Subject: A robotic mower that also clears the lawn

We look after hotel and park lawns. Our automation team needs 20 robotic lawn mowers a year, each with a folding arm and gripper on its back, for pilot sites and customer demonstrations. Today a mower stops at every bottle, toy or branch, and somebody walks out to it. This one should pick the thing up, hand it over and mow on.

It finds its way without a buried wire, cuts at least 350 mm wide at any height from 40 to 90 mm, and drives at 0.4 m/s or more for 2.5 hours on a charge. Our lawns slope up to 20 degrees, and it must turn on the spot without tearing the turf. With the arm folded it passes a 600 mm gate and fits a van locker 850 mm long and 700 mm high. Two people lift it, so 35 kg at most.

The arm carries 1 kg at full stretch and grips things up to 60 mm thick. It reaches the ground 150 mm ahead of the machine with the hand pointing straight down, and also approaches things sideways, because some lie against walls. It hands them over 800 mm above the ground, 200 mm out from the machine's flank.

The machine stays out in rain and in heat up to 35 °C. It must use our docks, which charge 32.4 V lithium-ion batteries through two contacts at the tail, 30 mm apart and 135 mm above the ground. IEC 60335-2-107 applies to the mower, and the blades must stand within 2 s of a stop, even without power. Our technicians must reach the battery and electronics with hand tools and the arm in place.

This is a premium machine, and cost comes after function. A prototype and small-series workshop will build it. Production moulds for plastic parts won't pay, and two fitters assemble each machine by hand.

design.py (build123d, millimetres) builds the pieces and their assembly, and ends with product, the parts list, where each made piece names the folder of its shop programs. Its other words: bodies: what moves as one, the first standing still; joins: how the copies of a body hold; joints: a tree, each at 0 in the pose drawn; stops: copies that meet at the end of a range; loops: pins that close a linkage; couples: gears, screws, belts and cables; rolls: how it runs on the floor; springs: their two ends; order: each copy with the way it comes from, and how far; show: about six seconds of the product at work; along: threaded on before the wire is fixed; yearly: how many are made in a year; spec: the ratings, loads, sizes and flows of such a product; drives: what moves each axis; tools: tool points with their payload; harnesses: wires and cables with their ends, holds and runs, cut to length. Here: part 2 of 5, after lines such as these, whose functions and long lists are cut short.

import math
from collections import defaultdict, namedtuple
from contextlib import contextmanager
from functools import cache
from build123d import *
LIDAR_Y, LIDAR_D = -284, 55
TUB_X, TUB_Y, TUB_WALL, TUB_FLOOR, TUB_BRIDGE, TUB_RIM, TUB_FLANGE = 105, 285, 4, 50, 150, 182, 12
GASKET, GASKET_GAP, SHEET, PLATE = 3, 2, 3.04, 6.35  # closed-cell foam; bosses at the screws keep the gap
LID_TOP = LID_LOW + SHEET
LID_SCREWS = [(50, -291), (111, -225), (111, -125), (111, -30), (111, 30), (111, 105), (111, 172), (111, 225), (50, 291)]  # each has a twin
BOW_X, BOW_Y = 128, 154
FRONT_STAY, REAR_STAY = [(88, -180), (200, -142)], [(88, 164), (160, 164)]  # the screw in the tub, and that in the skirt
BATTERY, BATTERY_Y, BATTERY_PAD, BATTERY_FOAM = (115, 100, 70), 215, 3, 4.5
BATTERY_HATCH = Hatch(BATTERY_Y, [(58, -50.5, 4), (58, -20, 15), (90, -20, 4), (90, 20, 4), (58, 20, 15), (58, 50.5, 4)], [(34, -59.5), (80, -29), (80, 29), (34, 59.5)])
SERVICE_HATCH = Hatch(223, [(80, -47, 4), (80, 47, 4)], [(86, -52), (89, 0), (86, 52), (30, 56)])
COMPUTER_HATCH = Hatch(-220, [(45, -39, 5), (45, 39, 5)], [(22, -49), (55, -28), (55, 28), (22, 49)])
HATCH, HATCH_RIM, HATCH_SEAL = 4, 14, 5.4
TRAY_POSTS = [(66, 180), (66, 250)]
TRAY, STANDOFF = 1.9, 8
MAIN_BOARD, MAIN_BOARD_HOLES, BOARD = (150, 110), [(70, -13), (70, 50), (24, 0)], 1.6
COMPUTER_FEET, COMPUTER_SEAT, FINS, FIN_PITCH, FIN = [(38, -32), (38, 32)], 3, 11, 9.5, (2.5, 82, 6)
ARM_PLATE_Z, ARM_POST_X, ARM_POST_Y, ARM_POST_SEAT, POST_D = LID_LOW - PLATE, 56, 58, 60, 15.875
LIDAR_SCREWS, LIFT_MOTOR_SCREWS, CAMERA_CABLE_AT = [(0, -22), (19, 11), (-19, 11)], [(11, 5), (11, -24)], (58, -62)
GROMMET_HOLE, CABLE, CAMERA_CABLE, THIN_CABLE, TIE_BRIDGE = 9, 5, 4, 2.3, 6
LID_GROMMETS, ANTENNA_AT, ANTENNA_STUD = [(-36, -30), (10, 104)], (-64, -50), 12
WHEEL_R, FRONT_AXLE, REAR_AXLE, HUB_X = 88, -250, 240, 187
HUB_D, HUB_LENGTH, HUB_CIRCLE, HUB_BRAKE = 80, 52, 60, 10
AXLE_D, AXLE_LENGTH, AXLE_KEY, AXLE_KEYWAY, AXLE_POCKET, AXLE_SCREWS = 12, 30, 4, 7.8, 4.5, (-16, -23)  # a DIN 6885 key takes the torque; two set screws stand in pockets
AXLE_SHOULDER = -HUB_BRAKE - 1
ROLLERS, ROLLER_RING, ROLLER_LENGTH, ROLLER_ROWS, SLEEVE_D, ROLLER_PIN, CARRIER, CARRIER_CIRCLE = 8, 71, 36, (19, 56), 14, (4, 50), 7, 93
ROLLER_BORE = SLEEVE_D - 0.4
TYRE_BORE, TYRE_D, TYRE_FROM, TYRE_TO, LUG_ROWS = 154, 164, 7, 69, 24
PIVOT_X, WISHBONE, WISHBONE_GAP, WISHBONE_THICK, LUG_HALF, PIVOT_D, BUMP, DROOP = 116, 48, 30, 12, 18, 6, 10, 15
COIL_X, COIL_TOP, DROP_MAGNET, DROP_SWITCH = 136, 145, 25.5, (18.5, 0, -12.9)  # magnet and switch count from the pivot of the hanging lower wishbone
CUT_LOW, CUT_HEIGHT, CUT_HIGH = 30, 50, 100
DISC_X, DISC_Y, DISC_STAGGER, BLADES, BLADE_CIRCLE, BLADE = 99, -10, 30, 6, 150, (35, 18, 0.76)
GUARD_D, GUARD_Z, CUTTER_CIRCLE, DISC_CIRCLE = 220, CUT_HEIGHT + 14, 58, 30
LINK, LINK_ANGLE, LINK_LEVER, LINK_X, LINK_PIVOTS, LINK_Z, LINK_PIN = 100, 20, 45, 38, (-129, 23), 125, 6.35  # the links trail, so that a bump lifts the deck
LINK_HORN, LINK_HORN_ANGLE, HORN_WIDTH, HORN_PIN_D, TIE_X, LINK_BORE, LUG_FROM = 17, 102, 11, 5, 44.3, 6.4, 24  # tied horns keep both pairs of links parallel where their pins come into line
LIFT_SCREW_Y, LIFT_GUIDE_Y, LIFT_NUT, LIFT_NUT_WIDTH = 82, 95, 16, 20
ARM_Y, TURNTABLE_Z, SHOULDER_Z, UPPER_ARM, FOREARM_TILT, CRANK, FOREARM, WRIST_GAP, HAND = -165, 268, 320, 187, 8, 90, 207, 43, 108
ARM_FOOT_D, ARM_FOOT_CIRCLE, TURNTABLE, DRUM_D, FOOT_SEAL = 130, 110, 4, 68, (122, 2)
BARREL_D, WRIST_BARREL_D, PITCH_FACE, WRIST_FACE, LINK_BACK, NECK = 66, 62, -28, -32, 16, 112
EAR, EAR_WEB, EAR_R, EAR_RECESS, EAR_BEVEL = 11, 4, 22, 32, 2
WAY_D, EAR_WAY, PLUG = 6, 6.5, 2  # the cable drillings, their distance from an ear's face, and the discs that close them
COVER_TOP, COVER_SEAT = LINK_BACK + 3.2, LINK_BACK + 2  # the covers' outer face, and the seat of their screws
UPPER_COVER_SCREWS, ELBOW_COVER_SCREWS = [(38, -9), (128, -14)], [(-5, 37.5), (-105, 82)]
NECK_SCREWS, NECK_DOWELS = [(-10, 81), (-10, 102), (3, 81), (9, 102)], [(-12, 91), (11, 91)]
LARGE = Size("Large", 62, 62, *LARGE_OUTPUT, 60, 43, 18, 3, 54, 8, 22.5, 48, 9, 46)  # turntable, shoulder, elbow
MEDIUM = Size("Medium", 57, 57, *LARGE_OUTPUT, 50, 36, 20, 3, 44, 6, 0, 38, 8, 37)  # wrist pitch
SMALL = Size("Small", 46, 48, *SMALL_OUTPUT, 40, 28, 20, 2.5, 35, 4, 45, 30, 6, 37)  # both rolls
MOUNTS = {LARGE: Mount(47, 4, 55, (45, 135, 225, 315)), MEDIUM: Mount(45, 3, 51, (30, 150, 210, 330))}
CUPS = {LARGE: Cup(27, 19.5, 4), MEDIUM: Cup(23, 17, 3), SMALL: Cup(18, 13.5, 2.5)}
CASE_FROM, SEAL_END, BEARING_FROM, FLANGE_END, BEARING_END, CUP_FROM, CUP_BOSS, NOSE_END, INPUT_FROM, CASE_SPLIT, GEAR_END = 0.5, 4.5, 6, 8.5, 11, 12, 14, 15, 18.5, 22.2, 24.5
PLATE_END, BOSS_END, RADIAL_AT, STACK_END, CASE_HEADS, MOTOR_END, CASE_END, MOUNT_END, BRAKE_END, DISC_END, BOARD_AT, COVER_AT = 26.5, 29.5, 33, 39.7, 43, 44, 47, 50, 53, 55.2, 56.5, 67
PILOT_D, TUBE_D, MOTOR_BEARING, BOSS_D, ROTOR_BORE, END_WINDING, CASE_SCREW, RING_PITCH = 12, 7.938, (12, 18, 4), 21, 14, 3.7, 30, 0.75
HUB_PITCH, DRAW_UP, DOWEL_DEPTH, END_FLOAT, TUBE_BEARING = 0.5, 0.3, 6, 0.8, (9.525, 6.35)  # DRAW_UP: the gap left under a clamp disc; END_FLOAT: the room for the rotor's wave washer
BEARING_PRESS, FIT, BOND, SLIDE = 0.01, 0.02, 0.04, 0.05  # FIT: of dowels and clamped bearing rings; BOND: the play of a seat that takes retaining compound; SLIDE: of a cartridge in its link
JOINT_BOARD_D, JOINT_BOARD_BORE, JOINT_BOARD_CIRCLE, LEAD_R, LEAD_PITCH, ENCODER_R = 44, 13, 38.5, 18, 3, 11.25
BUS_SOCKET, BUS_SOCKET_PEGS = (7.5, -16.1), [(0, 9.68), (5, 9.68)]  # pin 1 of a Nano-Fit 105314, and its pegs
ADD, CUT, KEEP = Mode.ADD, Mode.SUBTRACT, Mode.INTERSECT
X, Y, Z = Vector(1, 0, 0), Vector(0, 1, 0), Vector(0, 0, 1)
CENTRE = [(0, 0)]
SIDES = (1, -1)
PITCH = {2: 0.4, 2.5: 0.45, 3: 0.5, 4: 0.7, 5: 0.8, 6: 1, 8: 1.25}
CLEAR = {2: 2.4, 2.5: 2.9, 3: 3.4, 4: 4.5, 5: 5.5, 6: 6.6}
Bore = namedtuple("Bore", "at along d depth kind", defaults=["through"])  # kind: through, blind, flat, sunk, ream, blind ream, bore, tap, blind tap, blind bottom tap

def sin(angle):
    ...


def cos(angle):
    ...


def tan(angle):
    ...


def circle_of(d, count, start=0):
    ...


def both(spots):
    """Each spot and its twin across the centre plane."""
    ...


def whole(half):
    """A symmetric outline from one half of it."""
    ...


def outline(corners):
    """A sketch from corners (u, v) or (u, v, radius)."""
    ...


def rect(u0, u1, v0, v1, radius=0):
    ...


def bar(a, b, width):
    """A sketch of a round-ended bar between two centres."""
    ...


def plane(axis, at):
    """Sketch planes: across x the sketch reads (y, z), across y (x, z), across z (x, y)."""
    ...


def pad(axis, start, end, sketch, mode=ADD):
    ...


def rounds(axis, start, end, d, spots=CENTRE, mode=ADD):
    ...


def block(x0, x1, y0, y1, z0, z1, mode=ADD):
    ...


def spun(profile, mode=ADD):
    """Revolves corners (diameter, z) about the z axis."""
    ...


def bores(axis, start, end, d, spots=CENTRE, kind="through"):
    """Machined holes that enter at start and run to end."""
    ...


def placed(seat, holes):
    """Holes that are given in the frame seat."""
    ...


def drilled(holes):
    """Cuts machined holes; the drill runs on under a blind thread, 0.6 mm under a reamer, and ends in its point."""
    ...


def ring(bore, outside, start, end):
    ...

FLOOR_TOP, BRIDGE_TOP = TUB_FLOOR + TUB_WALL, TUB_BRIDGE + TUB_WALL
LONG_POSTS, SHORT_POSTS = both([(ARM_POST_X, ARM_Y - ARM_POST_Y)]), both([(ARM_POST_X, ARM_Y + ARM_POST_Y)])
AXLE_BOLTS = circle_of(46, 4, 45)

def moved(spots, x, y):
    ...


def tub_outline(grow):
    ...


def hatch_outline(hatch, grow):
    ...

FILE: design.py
def hatch_gasket(hatch):
    with BuildPart() as part:
        pad("z", 0, GASKET, hatch_outline(hatch, HATCH_SEAL) - hatch_outline(hatch, 0))
    return part.part


def hatch_plate(hatch, hole):
    """A hatch over a face at z = 0."""
    pad("z", GASKET_GAP, GASKET_GAP + HATCH, hatch_outline(hatch, HATCH_RIM))
    pad("z", 0, GASKET_GAP, hatch_outline(hatch, HATCH_RIM) - hatch_outline(hatch, HATCH_SEAL + 0.8))
    rounds("z", 0, GASKET_GAP + HATCH, hole, both(hatch.screws), CUT)


def make_battery_gasket():
    return hatch_gasket(BATTERY_HATCH)


def make_service_gasket():
    return hatch_gasket(SERVICE_HATCH)


def make_computer_gasket():
    return hatch_gasket(COMPUTER_HATCH)


def computer_hatch_holes():
    return [*bores("z", 0, GASKET_GAP + HATCH, 4, both(COMPUTER_HATCH.screws)), *bores("z", -COMPUTER_SEAT, 6 - COMPUTER_SEAT, 3, both(COMPUTER_FEET), "blind tap")]


def make_computer_hatch():
    """The computer's heat sink: its base is screwed to the seat with heat-sink compound, and the fins stand lengthwise in the air under the tub. At 15 W it runs about 35 K over still air."""
    top, (thick, length, high) = GASKET_GAP + HATCH, FIN
    with BuildPart() as part:
        pad("z", 0, top, hatch_outline(COMPUTER_HATCH, HATCH_RIM + 1))
        pad("z", 0, GASKET_GAP, hatch_outline(COMPUTER_HATCH, HATCH_SEAL + 0.8), CUT)
        pad("z", -COMPUTER_SEAT, GASKET_GAP, hatch_outline(COMPUTER_HATCH, -1))
        with BuildSketch(plane("z", top)):
            with GridLocations(FIN_PITCH, 0, FINS, 1):
                SlotOverall(length, thick, rotation=90)
        extrude(amount=high)
        for x, y in LONG_POSTS:  # room for the posts' screws
            pad("z", 0, top, bar((x, COMPUTER_HATCH.y - y), (2 * x, COMPUTER_HATCH.y - y), 10.5), CUT)
        drilled(computer_hatch_holes())
    return part.part


def make_battery_hatch():
    with BuildPart() as part:
        hatch_plate(BATTERY_HATCH, 4)
        with BuildSketch(plane("z", -TUB_WALL)):
            with GridLocations(24, 0, 5, 1):
                Rectangle(3, BATTERY[1] - 2)
        extrude(amount=TUB_WALL + GASKET_GAP)  # the battery stands on these ribs
    return part.part


def make_service_hatch():
    with BuildPart() as part:
        hatch_plate(SERVICE_HATCH, CLEAR[3])
        top = GASKET_GAP + HATCH
        pad("y", -56, -48, outline(whole([(79, top), (62, top + 14, 5)])))  # the screws stand beside the deck; this rib presses the gasket under it
    return part.part


def stay(screws):
    ends = [(0, 0), (math.dist(*screws), 0)]
    with BuildPart() as part:
        pad("z", 0, SHEET, bar(*ends, 12))
        rounds("z", 0, SHEET, 4.2, ends, CUT)
    return part.part


def make_front_stay():
    return stay(FRONT_STAY)


def make_rear_stay():
    return stay(REAR_STAY)


def lid_holes():
    return bores("z", SHEET, 0, 3, moved(both(SERVICE_HATCH.screws), 0, SERVICE_HATCH.y), "tap")


def make_lid():
    with BuildPart() as part:
        pad("z", 0, SHEET, tub_outline(TUB_FLANGE))
        rounds("z", 0, SHEET, 60, [(0, LIDAR_Y)])
        for side in SIDES:
            pad("z", 0, SHEET, bar((-BOW_X, side * BOW_Y), (BOW_X, side * BOW_Y), 16))
        rounds("z", 0, SHEET, 4.2, both([*LID_SCREWS, (BOW_X, BOW_Y), (BOW_X, -BOW_Y)]), CUT)
        rounds("z", 0, SHEET, 50, [(0, ARM_Y)], CUT)
        rounds("z", 0, SHEET, CLEAR[6], moved(circle_of(ARM_FOOT_CIRCLE, 6), 0, ARM_Y), CUT)
        rounds("z", 0, SHEET, CLEAR[3], moved(LIDAR_SCREWS, 0, LIDAR_Y), CUT)
        rounds("z", 0, SHEET, 14, [(0, LIDAR_Y + 16)], CUT)
        rounds("z", 0, SHEET, GROMMET_HOLE, LID_GROMMETS, CUT)
        rounds("z", 0, SHEET, ANTENNA_STUD + 0.5, [ANTENNA_AT], CUT)
        pad("z", 0, SHEET, Pos(0, SERVICE_HATCH.y) * hatch_outline(SERVICE_HATCH, 0), CUT)
        drilled(lid_holes())
    return part.part


def arm_plate_holes():
    return [*bores("z", PLATE, 0, 6, circle_of(ARM_FOOT_CIRCLE, 6), "tap"), *bores("z", PLATE, 0, CLEAR[5], both([(ARM_POST_X, ARM_POST_Y), (ARM_POST_X, -ARM_POST_Y)]), "sunk")]


def make_arm_plate():
    with BuildPart() as part:
        pad("z", 0, PLATE, rect(-ARM_POST_X - 10, ARM_POST_X + 10, -ARM_POST_Y - 10, ARM_POST_Y + 10, 10))
        rounds("z", 0, PLATE, 50, mode=CUT)
        drilled(arm_plate_holes())
    return part.part


LONG_POST, SHORT_POST = ARM_PLATE_Z - ARM_POST_SEAT, ARM_PLATE_Z - BRIDGE_TOP


def post(length):
    profile = [(0, 0), (POST_D - 1, 0), (POST_D, 0.5), (POST_D, length - 0.5), (POST_D - 1, length), (0, length)]
    if length == SHORT_POST:
        return profile, bores("z", length, 0, 5, kind="tap")
    return profile, [*bores("z", length, length - 12, 5, kind="blind tap"), *bores("z", 0, 12, 5, kind="blind tap")]


def make_long_post():
    return revolved(*post(LONG_POST))


def make_short_post():
    return revolved(*post(SHORT_POST))


def make_battery_pad():
    with BuildPart() as part:
        pad("z", 0, BATTERY_FOAM, rect(-18, 18, -42, 42, 5))
    return part.part


def tray_holes():
    return bores("z", TRAY, 0, 4.2, both(MAIN_BOARD_HOLES), "ream")


def make_board_tray():
    with BuildPart() as part:
        with BuildSketch():
            RectangleRounded(MAIN_BOARD[0] + 4, MAIN_BOARD[1] + 4, 5)
        extrude(amount=TRAY)
        rounds("z", 0, TRAY, 4, moved(both(TRAY_POSTS), 0, -BATTERY_Y), CUT)
        drilled(tray_holes())
    return part.part


def make_main_board():
    with BuildPart() as part:
        with BuildSketch():
            Rectangle(*MAIN_BOARD)
        extrude(amount=BOARD)
        rounds("z", 0, BOARD, 3.2, both(MAIN_BOARD_HOLES), CUT)
    return part.part


# ---- Suspension and wheels: z runs outward along the axle from the hub motor's inner face ----
def wishbone_holes():
    magnet = bores("z", -WISHBONE_THICK / 2, 4 - WISHBONE_THICK / 2, 6.1, [(DROP_MAGNET, 0)], "blind")
    return [*magnet, *[hole for side in SIDES for hole in bores("y", side * 30, side * LUG_HALF, PIVOT_D, [(0, 0), (WISHBONE, 0)], "ream")]]


def make_wishbone():
    half, gap = WISHBONE_THICK / 2, LUG_HALF + 0.3
    with BuildPart() as part:
        pad("z", -half, half, rect(-half, WISHBONE + half, -30, 30, 3))
        pad("z", -half, half, rect(-20, 10, -gap, gap, 2.5), CUT)
        pad("z", -half, half, rect(30, 70, -gap, gap, 5), CUT)
        rounds("z", half - 2, half, 17.6, [(COIL_X - PIVOT_X, 0)], CUT)  # spring seat
        drilled(wishbone_holes())
    return part.part


KNUCKLE_BACK, KNUCKLE_FACE = -7, HUB_X + AXLE_SHOULDER - PIVOT_X - WISHBONE


def knuckle_holes():
    return [*bores("y", -LUG_HALF, LUG_HALF, PIVOT_D + 0.03, [(0, side * WISHBONE_GAP / 2) for side in SIDES], "ream"), *bores("x", KNUCKLE_FACE, KNUCKLE_BACK, AXLE_D, kind="ream"),
            *bores("y", -LUG_HALF, -AXLE_POCKET, 5, [(KNUCKLE_FACE - AXLE_SHOULDER + z, 0) for z in AXLE_SCREWS], "tap")]


def make_knuckle():
    with BuildPart() as part:
        pad("y", -LUG_HALF, LUG_HALF, outline([(KNUCKLE_BACK, -22, 6), (8, -22, 6), (KNUCKLE_FACE, -13, 2), (KNUCKLE_FACE, 13, 2), (8, 22, 6), (KNUCKLE_BACK, 22, 6)]))
        block(KNUCKLE_BACK, KNUCKLE_FACE, 0, AXLE_KEYWAY, -AXLE_KEY / 2, AXLE_KEY / 2, CUT)
        drilled(knuckle_holes())
    return part.part


AXLE_FOOT, AXLE_SEAT = TUB_X - HUB_X, -AXLE_LENGTH - 16
AXLE_BRACKET = [(20, AXLE_FOOT), (60, AXLE_FOOT), (60, AXLE_FOOT + 8), (34, AXLE_FOOT + 8), (30, AXLE_FOOT + 10), (30, AXLE_SHOULDER - 1), (28, AXLE_SHOULDER), (AXLE_D + 1, AXLE_SHOULDER), (AXLE_D, AXLE_SHOULDER - 0.5),
                (AXLE_D, AXLE_SEAT), (20, AXLE_SEAT)]


def axle_bracket_holes():
    return [*bores("z", AXLE_FOOT, AXLE_FOOT + 8, CLEAR[5], AXLE_BOLTS), *bores("x", -15, -AXLE_POCKET, 5, [(0, z) for z in AXLE_SCREWS], "tap")]


def revolved(profile, holes=()):
    """A turned piece with its drilled holes."""
    with BuildPart() as part:
        spun(profile)
        if holes:
            drilled(holes)
    return part.part


def make_axle_bracket():
    with BuildPart() as part:
        spun(AXLE_BRACKET)
        block(0, AXLE_KEYWAY, -AXLE_KEY / 2, AXLE_KEY / 2, AXLE_SEAT, AXLE_SHOULDER, CUT)
        drilled(axle_bracket_holes())
    return part.part


@cache
def roller_star():
    """Half of one roller row's spoked carrier, rising from the plane of the pins."""
    gap, (pin_d, pin_length) = ROLLER_LENGTH / 2 + 0.9, ROLLER_PIN
    with BuildPart() as room:
        pad("z", 0, CARRIER, rect(53, 100, -gap, gap, 3))
        rounds("y", -pin_length / 2 - 0.3, pin_length / 2 + 0.3, pin_d, [(ROLLER_RING, 0)])
    with BuildPart() as part:
        spun([(HUB_D + 0.8, 0), (164, 0), (164, CARRIER, 5), (HUB_D + 0.8, CARRIER)])
        with PolarLocations(0, ROLLERS):
            add(room.part, mode=CUT)
    return part.part


def make_roller_carrier():
    with BuildPart() as part:
        add(roller_star())
        rounds("z", 0, CARRIER, 4, circle_of(CARRIER_CIRCLE, 4), CUT)
    return part.part


def hub_web():
    """The web that bolts to the hub motor"""
    rounds("z", HUB_LENGTH, HUB_LENGTH + 4, HUB_D + 4)
    rounds("z", HUB_LENGTH, HUB_LENGTH + 4, CLEAR[5], circle_of(HUB_CIRCLE, 6) + CENTRE, CUT)


def make_omni_core():
    inner, outer = ROLLER_ROWS
    with BuildPart() as part:
        add(ring(HUB_D + 0.8, 104, inner, outer))
        add(Pos(0, 0, inner) * Rot(0, 0, 180 / ROLLERS) * roller_star())
        add(Pos(0, 0, outer) * Rot(180, 0, 0) * roller_star())
        hub_web()
        rounds("z", inner, inner + 11, 2.8, circle_of(CARRIER_CIRCLE, 4, 180 / ROLLERS), CUT)
        rounds("z", outer - 11, outer, 2.8, circle_of(CARRIER_CIRCLE, 4), CUT)
    return part.part


def make_roller():
    """A ribbed barrel whose outline lies on the wheel's circle."""
    half = ROLLER_LENGTH / 2
    crest = lambda z: (math.sqrt(WHEEL_R**2 - z * z) - ROLLER_RING, z)
    with BuildPart() as part:
        with BuildSketch(Plane.XZ):
            with BuildLine():
                ThreePointArc(crest(-half), crest(0), crest(half))
                Polyline(crest(half), (ROLLER_BORE / 2, half), (ROLLER_BORE / 2, -half), crest(-half))
            make_face()
            fillet(vertices().group_by(Axis.X)[-1], 2)
            with Locations(*[crest(ROLLER_LENGTH * (k / 5 - 0.5)) for k in range(1, 5)]):
                RegularPolygon(1.2, 6, rotation=30, mode=CUT)
        revolve(axis=Axis.Z)
    return part.part


ROLLER_SLEEVE = [(d, side * (ROLLER_LENGTH / 2 + 0.5)) for d, side in ((4.2, -1), (SLEEVE_D, -1), (SLEEVE_D, 1), (4.2, 1))]


def make_roller_sleeve():
    return revolved(ROLLER_SLEEVE)


def wheel_cover(d, face, relief=0):
    """A dished cap with a rim, five twin spokes and a tab between each pair."""
    seat, floor, rim = HUB_LENGTH + 4, face - 3.5, d - 26
    back = floor - 2
    edge = [(d - 8 * relief, back), (d, back + relief)] if relief else [(d, back)]
    with BuildPart() as part:
        spun([(CLEAR[5], seat), (22, seat), (22, back), *edge, (d, face, 2), (rim + 6, face), (rim, floor), (32, floor), (28, face), (13, face), (13, seat + 8), (CLEAR[5], seat + 8)])
        with BuildSketch(plane("z", floor)):
            with PolarLocations(rim / 4 + 7, 5), Locations((0, -3.5), (0, 3.5)):
                Rectangle(rim / 2 - 8, 4)
            with PolarLocations(rim / 2 - 14, 5, 36):
                Rectangle(3.5, 16)
        extrude(amount=2.8)
    return part.part


def make_front_wheel_cover():
    return wheel_cover(134, 78.5, relief=1.5)  # the rim's back is bevelled clear of the outer rollers


def make_rear_wheel_cover():
    return wheel_cover(TYRE_BORE - 8, TYRE_TO + 1)


def make_rear_rim():
    with BuildPart() as part:
        add(ring(TYRE_BORE - 7, TYRE_BORE, TYRE_FROM, TYRE_TO))
        add(ring(HUB_D + 0.8, TYRE_BORE - 2, HUB_LENGTH, HUB_LENGTH + 4))
        add(ring(HUB_D + 0.8, HUB_D + 7, TYRE_FROM + 8, HUB_LENGTH))
        with BuildSketch(plane("z", TYRE_FROM + 8)):
            with PolarLocations((HUB_D + TYRE_BORE) / 4, 10):
                Rectangle((TYRE_BORE - HUB_D) / 2 - 4, 2.5)
        extrude(amount=HUB_LENGTH - TYRE_FROM - 8)  # ribs
        hub_web()
    return part.part


def make_tyre():
    middle = (TYRE_FROM + TYRE_TO) / 2
    with BuildPart() as lug:
        loft([plane("x", TYRE_D / 2 - 0.5) * rect(-5.5, 5.5, -4.5, 4.5), plane("x", WHEEL_R) * rect(-1.2, 1.2, -2.2, 2.2)])
    with BuildPart() as part:
        spun([(TYRE_BORE, TYRE_FROM), (TYRE_D, TYRE_FROM, 2), (TYRE_D, TYRE_TO, 2), (TYRE_BORE, TYRE_TO)])
        add([Rot(0, 0, 360 * row / LUG_ROWS) * Pos(0, 0, middle + z) * lug.part for row in range(LUG_ROWS) for z in ((-24, -8, 8, 24), (-16, 0, 16))[row % 2]])
    return part.part


# ---- Cutter deck ----
DISCS = [(side * DISC_X, DISC_Y - side * DISC_STAGGER) for side in SIDES]
HANGERS = [y + LINK * cos(LINK_ANGLE) for y in LINK_PIVOTS]
HANGER_Z = LINK_Z - LINK * sin(LINK_ANGLE)
SIDE_GUARD_SCREWS = [(109 * cos(angle), 109 * sin(angle)) for angle in (-108, -40, 40, 108)]


def make_cutter_guard():
    with BuildPart() as part:
        rounds("z", 0, SHEET, GUARD_D, DISCS)
        pad("z", 0, SHEET, rect(-60, 60, HANGERS[0] - 14, HANGERS[1] + 14, 10))
        for side, (x, y) in zip(SIDES, DISCS):
            ears = [(x + side * u, y + v) for u, v in SIDE_GUARD_SCREWS]
            rounds("z", 0, SHEET, 14, ears)
            rounds("z", 0, SHEET, 4, ears, CUT)
            rounds("z", 0, SHEET, 26, [(x, y)], CUT)
            rounds("z", 0, SHEET, CLEAR[4], moved(circle_of(CUTTER_CIRCLE, 4, 45), x, y), CUT)
        rounds("z", 0, SHEET, 4, both([(30, y) for y in HANGERS]), CUT)
        pad("z", 0, SHEET, bar((0, LIFT_SCREW_Y - 6), (0, LIFT_GUIDE_Y - 5), 14), CUT)  # the raised deck passes over the lift screw and its guide
    return part.part


def make_side_guard():
    """A wall round the outer 230 degrees of a disc that reaches 7 mm below the blades. Toward the skirt a lip runs under their tips;
    fore and aft it is a comb whose 8 mm slots pass grass but no finger."""
    foot = CUT_HEIGHT - 7 - GUARD_Z
    with BuildPart() as part:
        for half, section in ((115, [(105, 0), (105, foot), (109, foot), (113, foot + 7), (113, 0)]), (50, [(93, foot), (106, foot), (106, foot + 3.5), (93, foot + 2.5)])):
            revolve(Plane.XZ.rotated((0, 0, -half)) * outline(section), Axis.Z, 2 * half)
        with BuildSketch(plane("z", foot)):
            with Locations((18, 0)), GridLocations(12, 0, 8, 1):
                Rectangle(8, 240)
        extrude(amount=-foot - 5, mode=CUT)
        rounds("z", -12, 0, 2.8, SIDE_GUARD_SCREWS, CUT)
    return part.part


def make_deck_hanger():
    pin = HANGER_Z - GUARD_Z - SHEET
    with BuildPart() as part:
        pad("x", -LINK_X, LINK_X, outline([(-10, 0), (10, 0), (7, pin + 7, 6), (-7, pin + 7, 6)]))
        block(-22, 22, -10, 10, 6, pin + 7, CUT)
        rounds("x", -LINK_X, LINK_X, LINK_PIN + 0.3, [(0, pin)], CUT)
        rounds("z", 0, 12, 2.8, both([(30, 0)]), CUT)
    return part.part


HORN = (LINK_HORN * cos(LINK_HORN_ANGLE), LINK_HORN * sin(LINK_HORN_ANGLE))
TIE_ENDS = [(0, 0), (LINK_PIVOTS[1] - LINK_PIVOTS[0], 0)]


def lift_link_holes():
    return [*bores("z", SHEET, 0, LINK_BORE, [(0, 0), (LINK, 0)], "ream"), *bores("z", SHEET, 0, HORN_PIN_D, [(LINK_LEVER, 0), HORN], "ream")]


def make_lift_link():
    with BuildPart() as part:
        pad("z", 0, SHEET, bar((0, 0), (LINK, 0), 13))
        pad("z", 0, SHEET, bar((0, 0), HORN, HORN_WIDTH))
        fillet(part.edges().filter_by(Axis.Z).sort_by_distance((5, 7, 0))[0], 6)
        drilled(lift_link_holes())
    return part.part


def tie_link_holes():
    return bores("z", SHEET, 0, HORN_PIN_D, TIE_ENDS, "ream")


def make_tie_link():
    with BuildPart() as part:
        pad("z", 0, SHEET, bar(*TIE_ENDS, HORN_WIDTH))
        drilled(tie_link_holes())
    return part.part


def symmetric(half):
    """A solid turned profile from its upper half."""
    return [*[(d, -z) for d, z in reversed(half)], *half]


LINK_SEAT = LINK_X + 0.3
CLIP_AT = LINK_SEAT + SHEET + 0.2
LINK_BAR = symmetric([(LINK_PIN, LINK_SEAT), (5.04, LINK_SEAT), (5.04, LINK_SEAT + SHEET - 0.3), (4.44, LINK_SEAT + SHEET), (0, LINK_SEAT + SHEET)])
LINK_SHAFT = symmetric([(LINK_PIN, CLIP_AT + 1.7), (LINK_PIN - 0.6, CLIP_AT + 2), (0, CLIP_AT + 2)])
LINK_SHAFT_GROOVES = [(4, CLIP_AT, CLIP_AT + 0.75), (4, -CLIP_AT - 0.75, -CLIP_AT)]  # DIN 6799 size 4
HORN_CLIP_AT = TIE_X + SHEET + 0.2
HORN_PIN = [(0, LINK_SEAT), (HORN_PIN_D - 0.56, LINK_SEAT), (HORN_PIN_D + 0.04, LINK_SEAT + 0.3), (HORN_PIN_D + 0.04, LINK_SEAT + SHEET), (8.5, LINK_SEAT + SHEET), (8.5, TIE_X), (HORN_PIN_D - 0.03, TIE_X),
            (HORN_PIN_D - 0.03, HORN_CLIP_AT + 1.7), (HORN_PIN_D - 0.63, HORN_CLIP_AT + 2), (0, HORN_CLIP_AT + 2)]  # its collar keeps the tie link clear of the link shafts' ends
HORN_PIN_GROOVES = [(4, HORN_CLIP_AT, HORN_CLIP_AT + 0.75)]


def make_link_bar():
    return revolved(LINK_BAR)


def grooved(profile, grooves):
    with BuildPart() as part:
        spun(profile)
        for d, start, end in grooves:
            add(ring(d, 8, start, end), mode=CUT)
    return part.part


def make_link_shaft():
    return grooved(LINK_SHAFT, LINK_SHAFT_GROOVES)


def make_horn_pin():
    return grooved(HORN_PIN, HORN_PIN_GROOVES)


def lift_nut_holes():
    return [*bores("z", LIFT_NUT / 2, -LIFT_NUT / 2, 8, kind="tap"), *bores("z", LIFT_NUT / 2, -LIFT_NUT / 2, 6.2, [(0, LIFT_GUIDE_Y - LIFT_SCREW_Y)])]


def make_lift_nut():
    with BuildPart() as part:
        pad("x", -LIFT_NUT_WIDTH / 2, LIFT_NUT_WIDTH / 2, rect(-29, 19, -LIFT_NUT / 2, LIFT_NUT / 2, 2) - rect(-40, -7.5, -LINK_PIN / 2 - 0.05, LIFT_NUT, 3.2))  # the link bar rests on the shelf
        drilled(lift_nut_holes())
    return part.part


CUTTER_HUB = [(8, 3), (14, 3), (14, 5), (40, 5), (40, 12), (9, 12), (8, 11.5)]  # z from the blades' plane


def cutter_hub_holes():
    return [*bores("z", 12, 5, 4, circle_of(DISC_CIRCLE, 4, 45), "tap"), *bores("x", 20, 3, 4, [(0, 8.5)], "tap")]


def make_cutter_hub():
    return revolved(CUTTER_HUB, cutter_hub_holes())


def make_cutter_disc():
    """A shallow dish; each blade swings on the steel shoulder of its screw, which seats on an insert."""
    pivots = circle_of(BLADE_CIRCLE, BLADES)
    with BuildPart() as part:
        spun([(14.3, 2), (60, 2), (120, 5), (134, 1.2), (162, 1.2), (162, 5), (134, 5), (120, 8), (60, 5), (14.3, 5)])
        rounds("z", 5, 9, 11, pivots)
        rounds("z", 0, 3, 6.2, pivots, CUT)
        rounds("z", 3, 9, 5, pivots, CUT)
        rounds("z", 2, 5, CLEAR[4], circle_of(DISC_CIRCLE, 4, 45), CUT)
    return part.part


BLADE_HEEL, BLADE_BEVEL = 9, 20


def make_blade():
    length, width, thick = BLADE
    with BuildPart() as part:
        pad("x", -BLADE_HEEL, length - BLADE_HEEL, outline(whole([(width / 2, 0), (width / 2 - thick / tan(BLADE_BEVEL), thick)])))
        rounds("z", 0, thick, 6.4, mode=CUT)
    return part.part


# ---- Joint cartridges: the output face is z = 0 and the drive lies below it ----
def case_screws(size):
    return circle_of(size.case_circle, size.case_count, size.case_start)


def output_screws(size):
    return circle_of(size.circle, 4, 45)


def output_dowels(size):
    return circle_of(size.circle, 2, 105)


def gear_screws(size):
    return circle_of(CUPS[size].circle, 4, 75)


def gear_dowels(size):
    return circle_of(CUPS[size].circle, 2, 20)


def mount_screws(size):
    mount = MOUNTS[size]
    return [(mount.circle / 2 * cos(angle), mount.circle / 2 * sin(angle)) for angle in mount.angles]


def mount_dowel(size):
    return [(0, MOUNTS[size].circle / 2)]


def ring_thread(size):
    return size.bearing_d + 1


def bearing_housing(size):
    thread, race, gear, shoulder, web, end = ring_thread(size), size.bearing_d + FIT, size.gear_d + FIT, size.bearing_d - 3, -CUP_FROM - 0.2, 0.1 - CASE_SPLIT
    collar = [(size.d, -NOSE_END), (size.nose, -NOSE_END)] if size.nose > size.d else []
    profile = [(size.nose, -CASE_FROM - 0.5), (size.nose - 1, -CASE_FROM), (thread, -CASE_FROM), (thread, 0.1 - BEARING_FROM), (race, -BEARING_FROM), (race, -BEARING_END), (shoulder, -BEARING_END), (shoulder, web),
               (size.gear_bore + 2, web), (size.gear_bore + 2, -size.gear_from), (gear, -size.gear_from), (gear, end + 0.3), (gear + 0.6, end), (size.d, end), *collar]
    return profile, bores("z", -size.gear_from, web, size.case_screw, case_screws(size), "blind tap" if size is LARGE else "tap")


def bearing_ring(size):
    """Screws into the housing, clamps the bearing's outer ring and carries the seal. A pin spanner turns it."""
    thread, nose, inside = ring_thread(size), size.bearing_d - 0.4, size.bearing_d - 3
    profile = [(size.seal_d + 0.6, -CASE_FROM), (thread - 1, -CASE_FROM), (thread, -CASE_FROM - 0.5), (thread, -SEAL_END), (nose, -SEAL_END - 0.7), (nose, -BEARING_FROM), (inside, -BEARING_FROM), (inside, -SEAL_END),
               (size.seal_d, -SEAL_END), (size.seal_d, -CASE_FROM - 0.3)]
    return profile, bores("z", -CASE_FROM, -CASE_FROM - 2, size.screw - 1.5, circle_of((size.seal_d + size.bearing_d) / 2, 4), "blind")


TUBE_FROM, TUBE_TO, TUBE_WALL, TUBE_SEAT, TUBE_STOP = -BOARD_AT - 0.5, -0.5, 0.5, 7.96, 7  # each end of the tube bottoms on a step
TUBE_MOUTHS = (1, TUBE_FROM - 1)


def hub_relief(size):
    return size.hub - 0.8, -FLANGE_END - 0.9, -FLANGE_END


def output_flange(size):
    """Its threaded hub runs through the bearing and carries the flexspline."""
    seat, collar, land, mouth = size.bearing_bore - FIT, size.bearing_bore + 3, size.seal_bore, TUBE_MOUTHS[0]
    profile = [(9, 2), (PILOT_D - 0.85, 2), (PILOT_D - SLIDE, 1.6), (PILOT_D - SLIDE, 0), (land - 1, 0), (land, -0.5), (land, -SEAL_END - 0.3), (collar, -SEAL_END - 0.3), (collar, -BEARING_FROM), (seat, -BEARING_FROM),
               (seat, 0.3 - FLANGE_END), (seat - 0.6, -FLANGE_END), (size.hub, -FLANGE_END), (size.hub, 0.3 - CUP_FROM), (size.hub - 0.6, -CUP_FROM), (TUBE_SEAT + 0.6, -CUP_FROM), (TUBE_SEAT, 0.3 - CUP_FROM),
               (TUBE_SEAT, TUBE_TO), (TUBE_STOP, TUBE_TO), (TUBE_STOP, mouth), (8, mouth), (8, 1.5)]
    return profile, [*bores("z", 0, -size.screw - 3 - 1.6 * PITCH[size.screw], size.screw, output_screws(size), "blind tap"), *bores("z", 0, -DOWEL_DEPTH, size.screw - FIT, output_dowels(size), "blind ream"),
                     *bores("z", -CUP_FROM, 7.2 - CUP_FROM, CUPS[size].screw, gear_screws(size), "blind tap"), *bores("z", -CUP_FROM, DOWEL_DEPTH - CUP_FROM, 3 - FIT, gear_dowels(size), "blind ream")]


def relieved_flange(size):
    root, start, end = hub_relief(size)
    with BuildPart() as part:
        add(revolved(*output_flange(size)))
        add(ring(root, size.hub + 1, start, end), mode=CUT)
    return part.part


def clamp_disc(size):
    """Screws onto the flange's hub until its rim clamps the bearing's inner ring; it never reaches the flange's shoulder. A pin spanner turns it."""
    neck, rim, front = size.bearing_bore - 0.2, size.bearing_bore + 3, -FLANGE_END - DRAW_UP
    profile = [(size.hub, front), (neck - 0.6, front), (neck, front - 0.3), (neck, -BEARING_END), (rim, -BEARING_END), (rim, -CUP_FROM), (size.hub, -CUP_FROM)]
    return profile, bores("z", -CUP_FROM, front, size.screw / 2, circle_of((size.hub + size.bearing_bore) / 2, 4))


BEARING_SEAT, BEARING_LIP, REAR_LIP = MOTOR_BEARING[1] + 0.01, MOTOR_BEARING[1] - 3, MOTOR_END + MOTOR_BEARING[2]  # the outer rings slide in their seats
REAR_SHOULDER = MOTOR_END - END_FLOAT
BOARD_SCREWS = circle_of(JOINT_BOARD_CIRCLE, 2, 18)
JOINT_BOARD_HOLES = [(-x, y) for x, y in BOARD_SCREWS]

def motor_plate(size):
    """Carries the rotor's front bearing in a boss that nests in the end winding. The case screws clamp it."""
    lip = MOTOR_BEARING[2] - BOSS_END
    profile = [(BEARING_LIP, -GEAR_END), (size.gear_d, -GEAR_END), (size.gear_d, 0.3 - PLATE_END), (size.gear_d - 0.6, -PLATE_END), (BOSS_D, -PLATE_END), (BOSS_D, -BOSS_END), (BEARING_SEAT + 0.6, -BOSS_END),
               (BEARING_SEAT, 0.3 - BOSS_END), (BEARING_SEAT, lip), (BEARING_LIP, lip)]
    return profile, bores("z", -GEAR_END, -PLATE_END, CLEAR[size.case_screw], case_screws(size))


def motor_housing(size):
    """A cup that takes the stator, the motor plate and half of the circular spline; its boss centres the brake."""
    gear, stator, ledge, front, boss = size.gear_d + FIT, size.motor_d + BOND, size.motor_d - 2, -CASE_SPLIT - 0.1, -REAR_LIP - 0.7
    profile = [(gear + 0.6, front), (size.d, front), (size.d, 0.5 - CASE_END), (size.d - 1, -CASE_END), (BOSS_D - SLIDE, -CASE_END), (BOSS_D - SLIDE, boss), (BEARING_LIP, boss), (BEARING_LIP, -REAR_LIP),
               (BEARING_SEAT, -REAR_LIP), (BEARING_SEAT, -MOTOR_END - 0.3), (BEARING_SEAT + 0.6, -MOTOR_END), (ledge, -MOTOR_END), (ledge, -STACK_END), (stator, -STACK_END), (stator, -PLATE_END - 0.3),
               (stator + 0.6, -PLATE_END), (gear, -PLATE_END), (gear, front - 0.3)]
    holes = [*bores("z", -CASE_END, -CASE_HEADS, 2 * size.case_screw - 0.2, case_screws(size), "flat"), *bores("z", -CASE_HEADS, -PLATE_END, CLEAR[size.case_screw], case_screws(size)),
             *bores("z", -CASE_END, 2 - MOTOR_END, 8, circle_of(2 * LEAD_R - 4, 2, 90), "flat"), *bores("z", -CASE_END, 3.6 - CASE_END, 2, BOARD_SCREWS, "blind tap")]
    if size in MOUNTS:
        return profile, [*holes, *bores("z", -CASE_END, 8.2 - CASE_END, MOUNTS[size].screw, mount_screws(size), "blind tap"), *bores("z", -CASE_END, 5 - CASE_END, 3 - FIT, mount_dowel(size), "blind ream")]
    return profile, [*holes, *[Bore(Vector(x, y, -RADIAL_AT), -Vector(x, y).normalized(), 3, 5.8, "blind bottom tap") for x, y in circle_of(size.d, 4)]]


def seat_holes(size, mouth):
    """What holds a large or medium cartridge in its link, whose bore begins at the depth mouth."""
    return [*bores("z", -mouth, -CASE_END, size.d + SLIDE, kind="bore"), *bores("z", -MOUNT_END, -CASE_END, CLEAR[MOUNTS[size].screw], mount_screws(size)), *bores("z", -MOUNT_END, -CASE_END, 3 + FIT, mount_dowel(size), "ream")]


def flange_holes(size, thick):
    """The screw and dowel holes of a web that bolts to an output flange."""
    return [*bores("z", thick, 0, CLEAR[size.screw], output_screws(size)), *bores("z", thick, 0, size.screw + FIT, output_dowels(size), "ream")]


def make_large_bearing_housing():
    return revolved(*bearing_housing(LARGE))


def make_medium_bearing_housing():
    return revolved(*bearing_housing(MEDIUM))


def make_small_bearing_housing():
    return revolved(*bearing_housing(SMALL))


def make_large_motor_housing():
    return revolved(*motor_housing(LARGE))


def make_medium_motor_housing():
    return revolved(*motor_housing(MEDIUM))


def make_small_motor_housing():
    return revolved(*motor_housing(SMALL))


def make_large_output_flange():
    return relieved_flange(LARGE)


def make_medium_output_flange():
    return relieved_flange(MEDIUM)


def make_small_output_flange():
    return relieved_flange(SMALL)


def make_large_bearing_ring():
    return revolved(*bearing_ring(LARGE))


def make_small_bearing_ring():
    return revolved(*bearing_ring(SMALL))


def make_large_clamp_disc():
    return revolved(*clamp_disc(LARGE))


def make_small_clamp_disc():
    return revolved(*clamp_disc(SMALL))


def make_large_motor_plate():
    return revolved(*motor_plate(LARGE))


def make_medium_motor_plate():
    return revolved(*motor_plate(MEDIUM))


def make_small_motor_plate():
    return revolved(*motor_plate(SMALL))


JOURNAL = MOTOR_BEARING[0] + BEARING_PRESS
ROTOR_SHAFT = [(9, -INPUT_FROM), (JOURNAL - 0.6, -INPUT_FROM), (JOURNAL, -INPUT_FROM - 0.3), (JOURNAL, -BOSS_END), (ROTOR_BORE - BOND, -BOSS_END), (ROTOR_BORE - BOND, -REAR_SHOULDER),
               (JOURNAL, -REAR_SHOULDER), (JOURNAL, 0.3 - BRAKE_END), (JOURNAL - 0.6, -BRAKE_END), (TUBE_BEARING[0] + 0.6, -BRAKE_END), (TUBE_BEARING[0], 0.3 - BRAKE_END),
               (TUBE_BEARING[0], TUBE_BEARING[1] - BRAKE_END), (9, TUBE_BEARING[1] - BRAKE_END)]
SHAFT_FLAT, SHAFT_FLATS = 5.5, [(-GEAR_END, -INPUT_FROM), (-REAR_LIP - 0.5, -BRAKE_END)]  # they drive the reducer and the brake; each from its root to the end
DISC_BORE, DISC_FROM = 10, DISC_END - 1.5
ENCODER_HUB = [(TUBE_SEAT + 0.4, -DISC_FROM), (DISC_BORE - FIT, -DISC_FROM), (DISC_BORE - FIT, -DISC_END), (DISC_BORE + 2, -DISC_END), (DISC_BORE + 2, -DISC_END - 0.8), (DISC_BORE + 1, -BOARD_AT), (DISC_BORE + 1, TUBE_MOUTHS[1]),
               (TUBE_STOP, TUBE_MOUTHS[1]), (TUBE_STOP, TUBE_FROM), (TUBE_SEAT, TUBE_FROM), (TUBE_SEAT, -DISC_FROM - 0.2)]  # its spigot centres the disc, and its shoulder sets the 0.4 mm gap to the chip


def make_rotor_shaft():
    with BuildPart() as part:
        spun(ROTOR_SHAFT)
        for root, end in SHAFT_FLATS:
            block(SHAFT_FLAT, JOURNAL, -5, 5, root, end, CUT)
    return part.part


def make_cable_tube():
    with BuildPart() as part:
        rounds("z", TUBE_FROM, TUBE_TO, TUBE_D)
        rounds("z", TUBE_FROM, TUBE_TO, TUBE_D - 2 * TUBE_WALL, mode=CUT)
    return part.part


def make_encoder_hub():
    return revolved(ENCODER_HUB)


def make_joint_board():
    with BuildPart() as part:
        rounds("z", 0, BOARD, JOINT_BOARD_D)
        rounds("z", 0, BOARD, JOINT_BOARD_BORE, mode=CUT)
        rounds("z", 0, BOARD, 2.2, JOINT_BOARD_HOLES, CUT)
        rounds("z", 0, BOARD, 1.7, [(side * x, side * y) for x, y in moved(BUS_SOCKET_PEGS, *BUS_SOCKET) for side in SIDES], CUT)
    return part.part


# ---- Arm links ----
DRUM_FOOT = LID_TOP - TURNTABLE_Z
FOOT_SEAL_ROOM = 0.75 * FOOT_SEAL[1]
DRUM = [(LARGE.d + 1, DRUM_FOOT), (FOOT_SEAL[0], DRUM_FOOT), (FOOT_SEAL[0], DRUM_FOOT + FOOT_SEAL_ROOM), (ARM_FOOT_D, DRUM_FOOT + FOOT_SEAL_ROOM), (ARM_FOOT_D, DRUM_FOOT + 6), (DRUM_D + 8, DRUM_FOOT + 6), (DRUM_D, DRUM_FOOT + 10),
        (DRUM_D, -2), (LARGE.d + SLIDE + 1, -2), (LARGE.d + SLIDE, -2.5), (LARGE.d + SLIDE, -CASE_END), (MOUNTS[LARGE].bore, -CASE_END), (MOUNTS[LARGE].bore, -MOUNT_END), (LARGE.d + 1, -MOUNT_END)]
TURNTABLE_PLATE = [(PILOT_D, 0), (76, 0), (76, -8), (84, -8), (84, TURNTABLE - 2), (80, TURNTABLE), (PILOT_D, TURNTABLE)]
BRIGHT_RING = [(86, 0), (112, 0), (112, 4), (92, 11), (86, 11)]
STRUT_ANGLE = 113


def radial_holes(seat, outside, inside, angles, kind="sunk"):
    """Holes for the screws that hold a small cartridge whose frame is seat."""
    frame = Plane(seat)
    return [Bore(frame.from_local_coords((outside / 2 * cos(a), outside / 2 * sin(a), -RADIAL_AT)), -(frame.x_dir * cos(a) + frame.y_dir * sin(a)), CLEAR[3], (outside - inside) / 2 + 0.5, kind) for a in angles]


def pitch_seat(face, angle):
    """The frame of a cartridge that faces -x; its link leaves at angle from +y."""
    return Location(Plane((face, 0, 0), x_dir=(0, sin(angle), -cos(angle)), z_dir=-X))


SHOULDER_SEAT, ELBOW_SEAT, WRIST_SEAT = pitch_seat(PITCH_FACE, 0), pitch_seat(PITCH_FACE, STRUT_ANGLE), pitch_seat(WRIST_FACE, 90)
ROLL_SEAT, TOOL_SEAT = Pos(0, -FOREARM, CRANK) * Rot(90, 0, 0), Pos(0, 0, HAND)
ROUND_WRIST, ROUND_FOREARM = (0, 90, 180), (0, 180, 270)


def drum_holes():
    return [*bores("z", DRUM_FOOT + 6, DRUM_FOOT, CLEAR[6], circle_of(ARM_FOOT_CIRCLE, 6)), *seat_holes(LARGE, 0)[1:]]


def make_turntable_drum():
    return revolved(DRUM, drum_holes())


def turntable_plate_holes():
    return flange_holes(LARGE, TURNTABLE)


def make_turntable_plate():
    return revolved(TURNTABLE_PLATE, turntable_plate_holes())


def make_bright_ring():
    return revolved(BRIGHT_RING)


def ear_holes(face, y=0):
    """The recess, pilot, screw and dowel holes of an ear that bolts to a large output flange."""
    return placed(Pos(0, y) * pitch_seat(face, 0), [*bores("z", EAR, EAR_WEB, EAR_RECESS, kind="bore"), *bores("z", EAR_WEB, 0, PILOT_D, kind="ream"), *flange_holes(LARGE, EAR_WEB)])


def bracket_holes(face, drop, foot, back, size):
    """An L-bracket's holes: its foot bolts to one flange, its ear to the next, and the cable runs inside."""
    way = face - EAR_WAY
    return [*ear_holes(face), *bores("z", -drop, foot - drop, PILOT_D, kind="ream"), *bores("z", foot - drop, -drop, CLEAR[size.screw], output_screws(size), "sunk"),
            *bores("z", -drop, foot / 2 - drop, size.screw + FIT, output_dowels(size), "blind ream"),
            *bores("x", back, way + 1, WAY_D, [(0, foot / 2 - drop)], "blind"), *bores("z", -drop, 2 - EAR_RECESS / 2, WAY_D, [(way, 0)], "blind")]


def bracket(face, drop, foot, back, size, radius):
    with BuildPart() as part:
        block(face - EAR, back, -radius, radius, -drop, foot - drop)
        block(face - EAR, face, -radius, radius, -drop, 0)
        rounds("x", face - EAR, face, 2 * radius)
        chamfer(part.faces().sort_by(Axis.X)[0].edges().sort_by(Axis.Z)[1:], EAR_BEVEL)
        drilled(bracket_holes(face, drop, foot, back, size))
    return part.part


SHOULDER_BRACKET = (PITCH_FACE, SHOULDER_Z - TURNTABLE_Z - TURNTABLE, 14, 26, LARGE, EAR_R + 2)
WRIST_BRACKET = (WRIST_FACE, WRIST_GAP, 10, 22, SMALL, EAR_R)


def make_shoulder_bracket():
    return bracket(*SHOULDER_BRACKET)


def make_wrist_bracket():
    return bracket(*WRIST_BRACKET)


def cap(bore, d, high):
    with BuildPart() as part:
        spun([(bore - 3, -2), (bore - 0.8, -2), (bore - 0.2, -1.5), (bore - 0.2, 0), (d, 0), (d, high, 1.5), (0, high), (0, high - 1.5), (bore - 3, high - 1.5)])
    return part.part


def make_ear_cap():
    return cap(EAR_RECESS, EAR_RECESS + 2, 3)


def make_wrist_ear_cap():
    """An oblong plate that runs from the wrist's axis toward the forearm."""
    with BuildPart() as part:
        pad("z", 0, 3, outline([(-17, -17, 16), (27, -17, 10), (27, 17, 10), (-17, 17, 16)]))
        chamfer(part.edges().group_by(Axis.Z)[-1], 1.2)
        spun([(0, -2), (EAR_RECESS - 0.8, -2), (EAR_RECESS - 0.2, -1.5), (EAR_RECESS - 0.2, 0), (0, 0)])
        rounds("z", -2, 1.5, EAR_RECESS - 3, mode=CUT)
    return part.part


def make_wrist_cap():
    return cap(WRIST_RECESS, WRIST_BARREL_D, WRIST_FACE + COVER_AT + 1.5 - WRIST_BACK)


def link_outline(corners, d=BARREL_D, blend=10):
    """A link seen along its joint: the barrel blended into the corners."""
    with BuildSketch() as sketch:
        Circle(d / 2)
        add(outline(corners))
        fillet([vertex for vertex in sketch.vertices() if abs(math.hypot(vertex.X, vertex.Y) - d / 2) < 0.01 and abs(vertex.Y) > 0.01], blend)
    return sketch.sketch


BEAM_END = UPPER_ARM - 34
BEAM = [(0, -17), (120, -EAR_R), (BEAM_END, -EAR_R), (BEAM_END, EAR_R), (120, EAR_R), (0, 17)]
STRUT = [(20, 6), (-27, 114, 8), (-NECK, 114), (-NECK, 76), (-50, 76, 10), (-16, -8)]
JOG, BEAM_FACE, STRUT_FACE, STRUT_BEVEL, BEAM_BEVEL, BARREL_BACK = 124, -23, -18, 7, 3, PITCH_FACE + MOUNT_END
BEAM_EDGES = [[(y, side * (17.5 + (EAR_R - 17) * y / 120)) for y in (44, 116)] for side in SIDES]  # the stopped bevels come to a point just outside the beam's edges


def upper_arm_holes():
    way = PITCH_FACE - EAR_WAY
    return [*placed(SHOULDER_SEAT, seat_holes(LARGE, 1)), *ear_holes(PITCH_FACE, UPPER_ARM), *bores("x", LINK_BACK, LINK_BACK - 8, 3, UPPER_COVER_SCREWS, "blind tap"),
            *bores("x", BEAM_FACE + 3, way - 1.5, 9, [(BEAM_END - 9, 0)], "flat"), *bores("y", UPPER_ARM + EAR_R, BEAM_END - 8, WAY_D, [(way, 0)], "blind")]


def make_upper_arm():
    outer = PITCH_FACE - EAR
    with BuildPart() as part:
        pad("x", outer, BEAM_FACE, bar((JOG, 0), (UPPER_ARM, 0), 2 * EAR_R))
        chamfer(part.edges().group_by(Axis.X)[0], EAR_BEVEL)
        end = UPPER_ARM + EAR_R + 1
        pad("z", -EAR_R, EAR_R, outline([(BEAM_FACE, JOG), (BEAM_FACE, BEAM_END), (PITCH_FACE, BEAM_END), (PITCH_FACE, end), (outer, end), (outer, JOG + BEAM_FACE - outer)]), KEEP)
        pad("x", BEAM_FACE, LINK_BACK, link_outline(BEAM))
        rounds("x", PITCH_FACE + 1, BARREL_BACK, BARREL_D)
        rounds("x", PITCH_FACE, BARREL_BACK, MOUNTS[LARGE].bore, mode=CUT)
        pad("x", BEAM_FACE + 3, LINK_BACK, outline([(44, -15.5, 7), (112, -18, 7), (120, -9, 7), (BEAM_END - 3, -9, 7), (BEAM_END - 3, 18.5, 7), (44, 15.5, 7)]), CUT)
        for edge in BEAM_EDGES:
            loft([plane("x", BEAM_FACE + depth) * bar(*edge, 2 * (BEAM_BEVEL - depth)) for depth in (-1, BEAM_BEVEL - 0.2)], ruled=True, mode=CUT)
        drilled(upper_arm_holes())
    return part.part


def link_cover(corners, angle, screws):
    """Closes a link's pocket; its hood stands over the cartridge's brake and board."""
    top = PITCH_FACE + COVER_AT
    with BuildPart() as part:
        pad("x", LINK_BACK, COVER_TOP, link_outline(corners))
        for wall, tail, mode in ((0, 72, ADD), (1.8, 65, CUT)):
            with BuildPart(mode=Mode.PRIVATE) as hood:
                rounds("x", LINK_BACK - wall, top + 1.8 - wall, BARREL_D - 2 * wall)
                fillet(hood.edges().sort_by(Axis.X)[-1], 4 - wall)
                pad("z", wall - 17, 17 - wall, outline([(LINK_BACK - wall, 0), (top - wall, 0), (top - wall, 36), (COVER_TOP - wall, tail), (LINK_BACK - wall, tail)]))
            add(Rot(angle, 0, 0) * hood.part, mode=mode)
        rounds("x", LINK_BACK, top - 0.5, 10, screws[:1])
        rounds("x", LINK_BACK, BARREL_BACK, BARREL_D + 0.6, mode=CUT)
        rounds("x", COVER_SEAT, top + 2, 6.6, screws, CUT)
        rounds("x", LINK_BACK, top, CLEAR[3], screws, CUT)
    return part.part


def make_upper_arm_cover():
    return link_cover(BEAM, 0, UPPER_COVER_SCREWS)


def make_elbow_cover():
    return link_cover(STRUT, STRUT_ANGLE, ELBOW_COVER_SCREWS)


def elbow_link_holes():
    return [*placed(ELBOW_SEAT, seat_holes(LARGE, STRUT_FACE - PITCH_FACE)), *bores("x", LINK_BACK, LINK_BACK - 7, 3, ELBOW_COVER_SCREWS, "blind tap"), *bores("y", -NECK, 14 - NECK, 12, [(0, CRANK + 2)]),
            *bores("y", -NECK, 8 - NECK, 3, NECK_SCREWS, "blind tap"), *bores("y", -NECK, 4 - NECK, 3 - FIT, NECK_DOWELS, "blind ream")]


@cache
def strut_form():
    top = STRUT[2][1]
    with BuildPart() as part:
        pad("x", STRUT_FACE, LINK_BACK, link_outline(STRUT))
        pad("y", -NECK, 0, outline([(STRUT_FACE, top - STRUT_BEVEL), (STRUT_FACE + STRUT_BEVEL, top), (STRUT_FACE, top)]), CUT)
    return part.part


def make_elbow_link():
    with BuildPart() as part:
        add(strut_form())
        rounds("x", LINK_BACK, BARREL_BACK, BARREL_D)
        rounds("x", STRUT_FACE, BARREL_BACK, MOUNTS[LARGE].bore, mode=CUT)
        pad("x", STRUT_FACE + 7, LINK_BACK, outline([(-1, 45, 7), (-29.5, 110.5, 7), (12 - NECK, 110.5, 7), (12 - NECK, 79.5, 7), (-47.5, 79.5, 13), (-28.5, 33, 7)]), CUT)
        drilled(elbow_link_holes())
    return part.part


def make_elbow_cowl():
    """Carries the forearm's bevelled ridge on over the elbow link's knee and down its back."""
    top, side = STRUT[2][1] + 2, STRUT_FACE - 3
    with BuildPart() as part:
        pad("x", side, LINK_BACK, outline([(0.4 - NECK, 77), (-58, 77, 12), (-35, 96, 8), (-9.5, 37), (6, 44), (-25.5, top, 10), (0.4 - NECK, top)]))
        pad("y", -NECK, 10, outline([(LINK_BACK, 0), (LINK_BACK, top - 1), (LINK_BACK - 1, top), (side + 8, top, 3), (side, top - 8, 3), (side, 0)]), KEEP)
        add(strut_form(), mode=CUT)
    return part.part


FOREARM_HALF, FOREARM_CORNER, FOREARM_BEVEL = 26, 10, 7
FOREARM_SLOT = [(-184, CRANK - 13), (-158, CRANK - 13)], 2, 1  # ends, width, depth


def forearm_holes():
    step, floor = NOSE_END - FOREARM, -NECK - 10
    return [*bores("y", 1 - FOREARM, step, SMALL.nose + SLIDE, [(0, CRANK)], "bore"), *bores("y", 1 - FOREARM, floor, SMALL.d + SLIDE, [(0, CRANK)], "bore"), *bores("y", -NECK, floor, 12, [(0, CRANK + 2)]),
            *bores("y", -NECK, floor, CLEAR[3], NECK_SCREWS), *bores("y", -NECK, floor, 3 + FIT, NECK_DOWELS, "ream"), *radial_holes(ROLL_SEAT, 2 * FOREARM_HALF, SMALL.d, ROUND_FOREARM)]


def make_forearm():
    half, bevel, (ends, width, depth) = FOREARM_HALF, FOREARM_BEVEL, FOREARM_SLOT
    with BuildPart() as part:
        block(-half, half, 1 - FOREARM, -NECK, CRANK - half, CRANK + half)
        chamfer(part.edges().filter_by(Axis.Y), FOREARM_CORNER)
        for side in SIDES:
            pad("z", CRANK - half, CRANK + half, outline([(side * half, -NECK), (side * (half - bevel), -NECK), (side * half, -NECK - bevel)]), CUT)
        pad("x", -half, half, outline([(-NECK, CRANK - half), (-NECK, CRANK - half + bevel), (-NECK - bevel, CRANK - half)]), CUT)
        pad("x", -half, depth - half, bar(*ends, width), CUT)
        drilled(forearm_holes())
    return part.part


WRIST_HALF, WRIST_TOP, WRIST_NECK, WRIST_FLOOR, WRIST_BACK, WRIST_RECESS, WRIST_BEVEL = 28, HAND - NOSE_END, 32, 32, 31, 58, 0.5
WRIST_RIM = WRIST_BARREL_D - 1  # a seam sets the barrel's end off
WRIST_SLOT = [(-6, 82), (6, 82)], 2, 1  # ends, width, depth
LOOP_HOLE, LOOP_WAY, LOOP_Z = 7, (22, -18.5), 12  # the gripper's cable leaves the wrist and enters the coupling


def wrist_housing_holes():
    return [*placed(WRIST_SEAT, seat_holes(MEDIUM, 1)), *bores("z", WRIST_TOP, WRIST_FLOOR, SMALL.d + SLIDE, kind="bore"), *bores("z", WRIST_FLOOR, 22, 12, [(16.5, 0)], "flat"),
            *bores("z", WRIST_TOP, 16, LOOP_HOLE, [LOOP_WAY], "blind"), *radial_holes(TOOL_SEAT, 2 * WRIST_HALF, SMALL.d, ROUND_WRIST)]


def wrist_outline():
    return link_outline(whole([(21, 10), (WRIST_HALF, WRIST_NECK + 4), (WRIST_HALF, WRIST_TOP)]), WRIST_BARREL_D, 12)
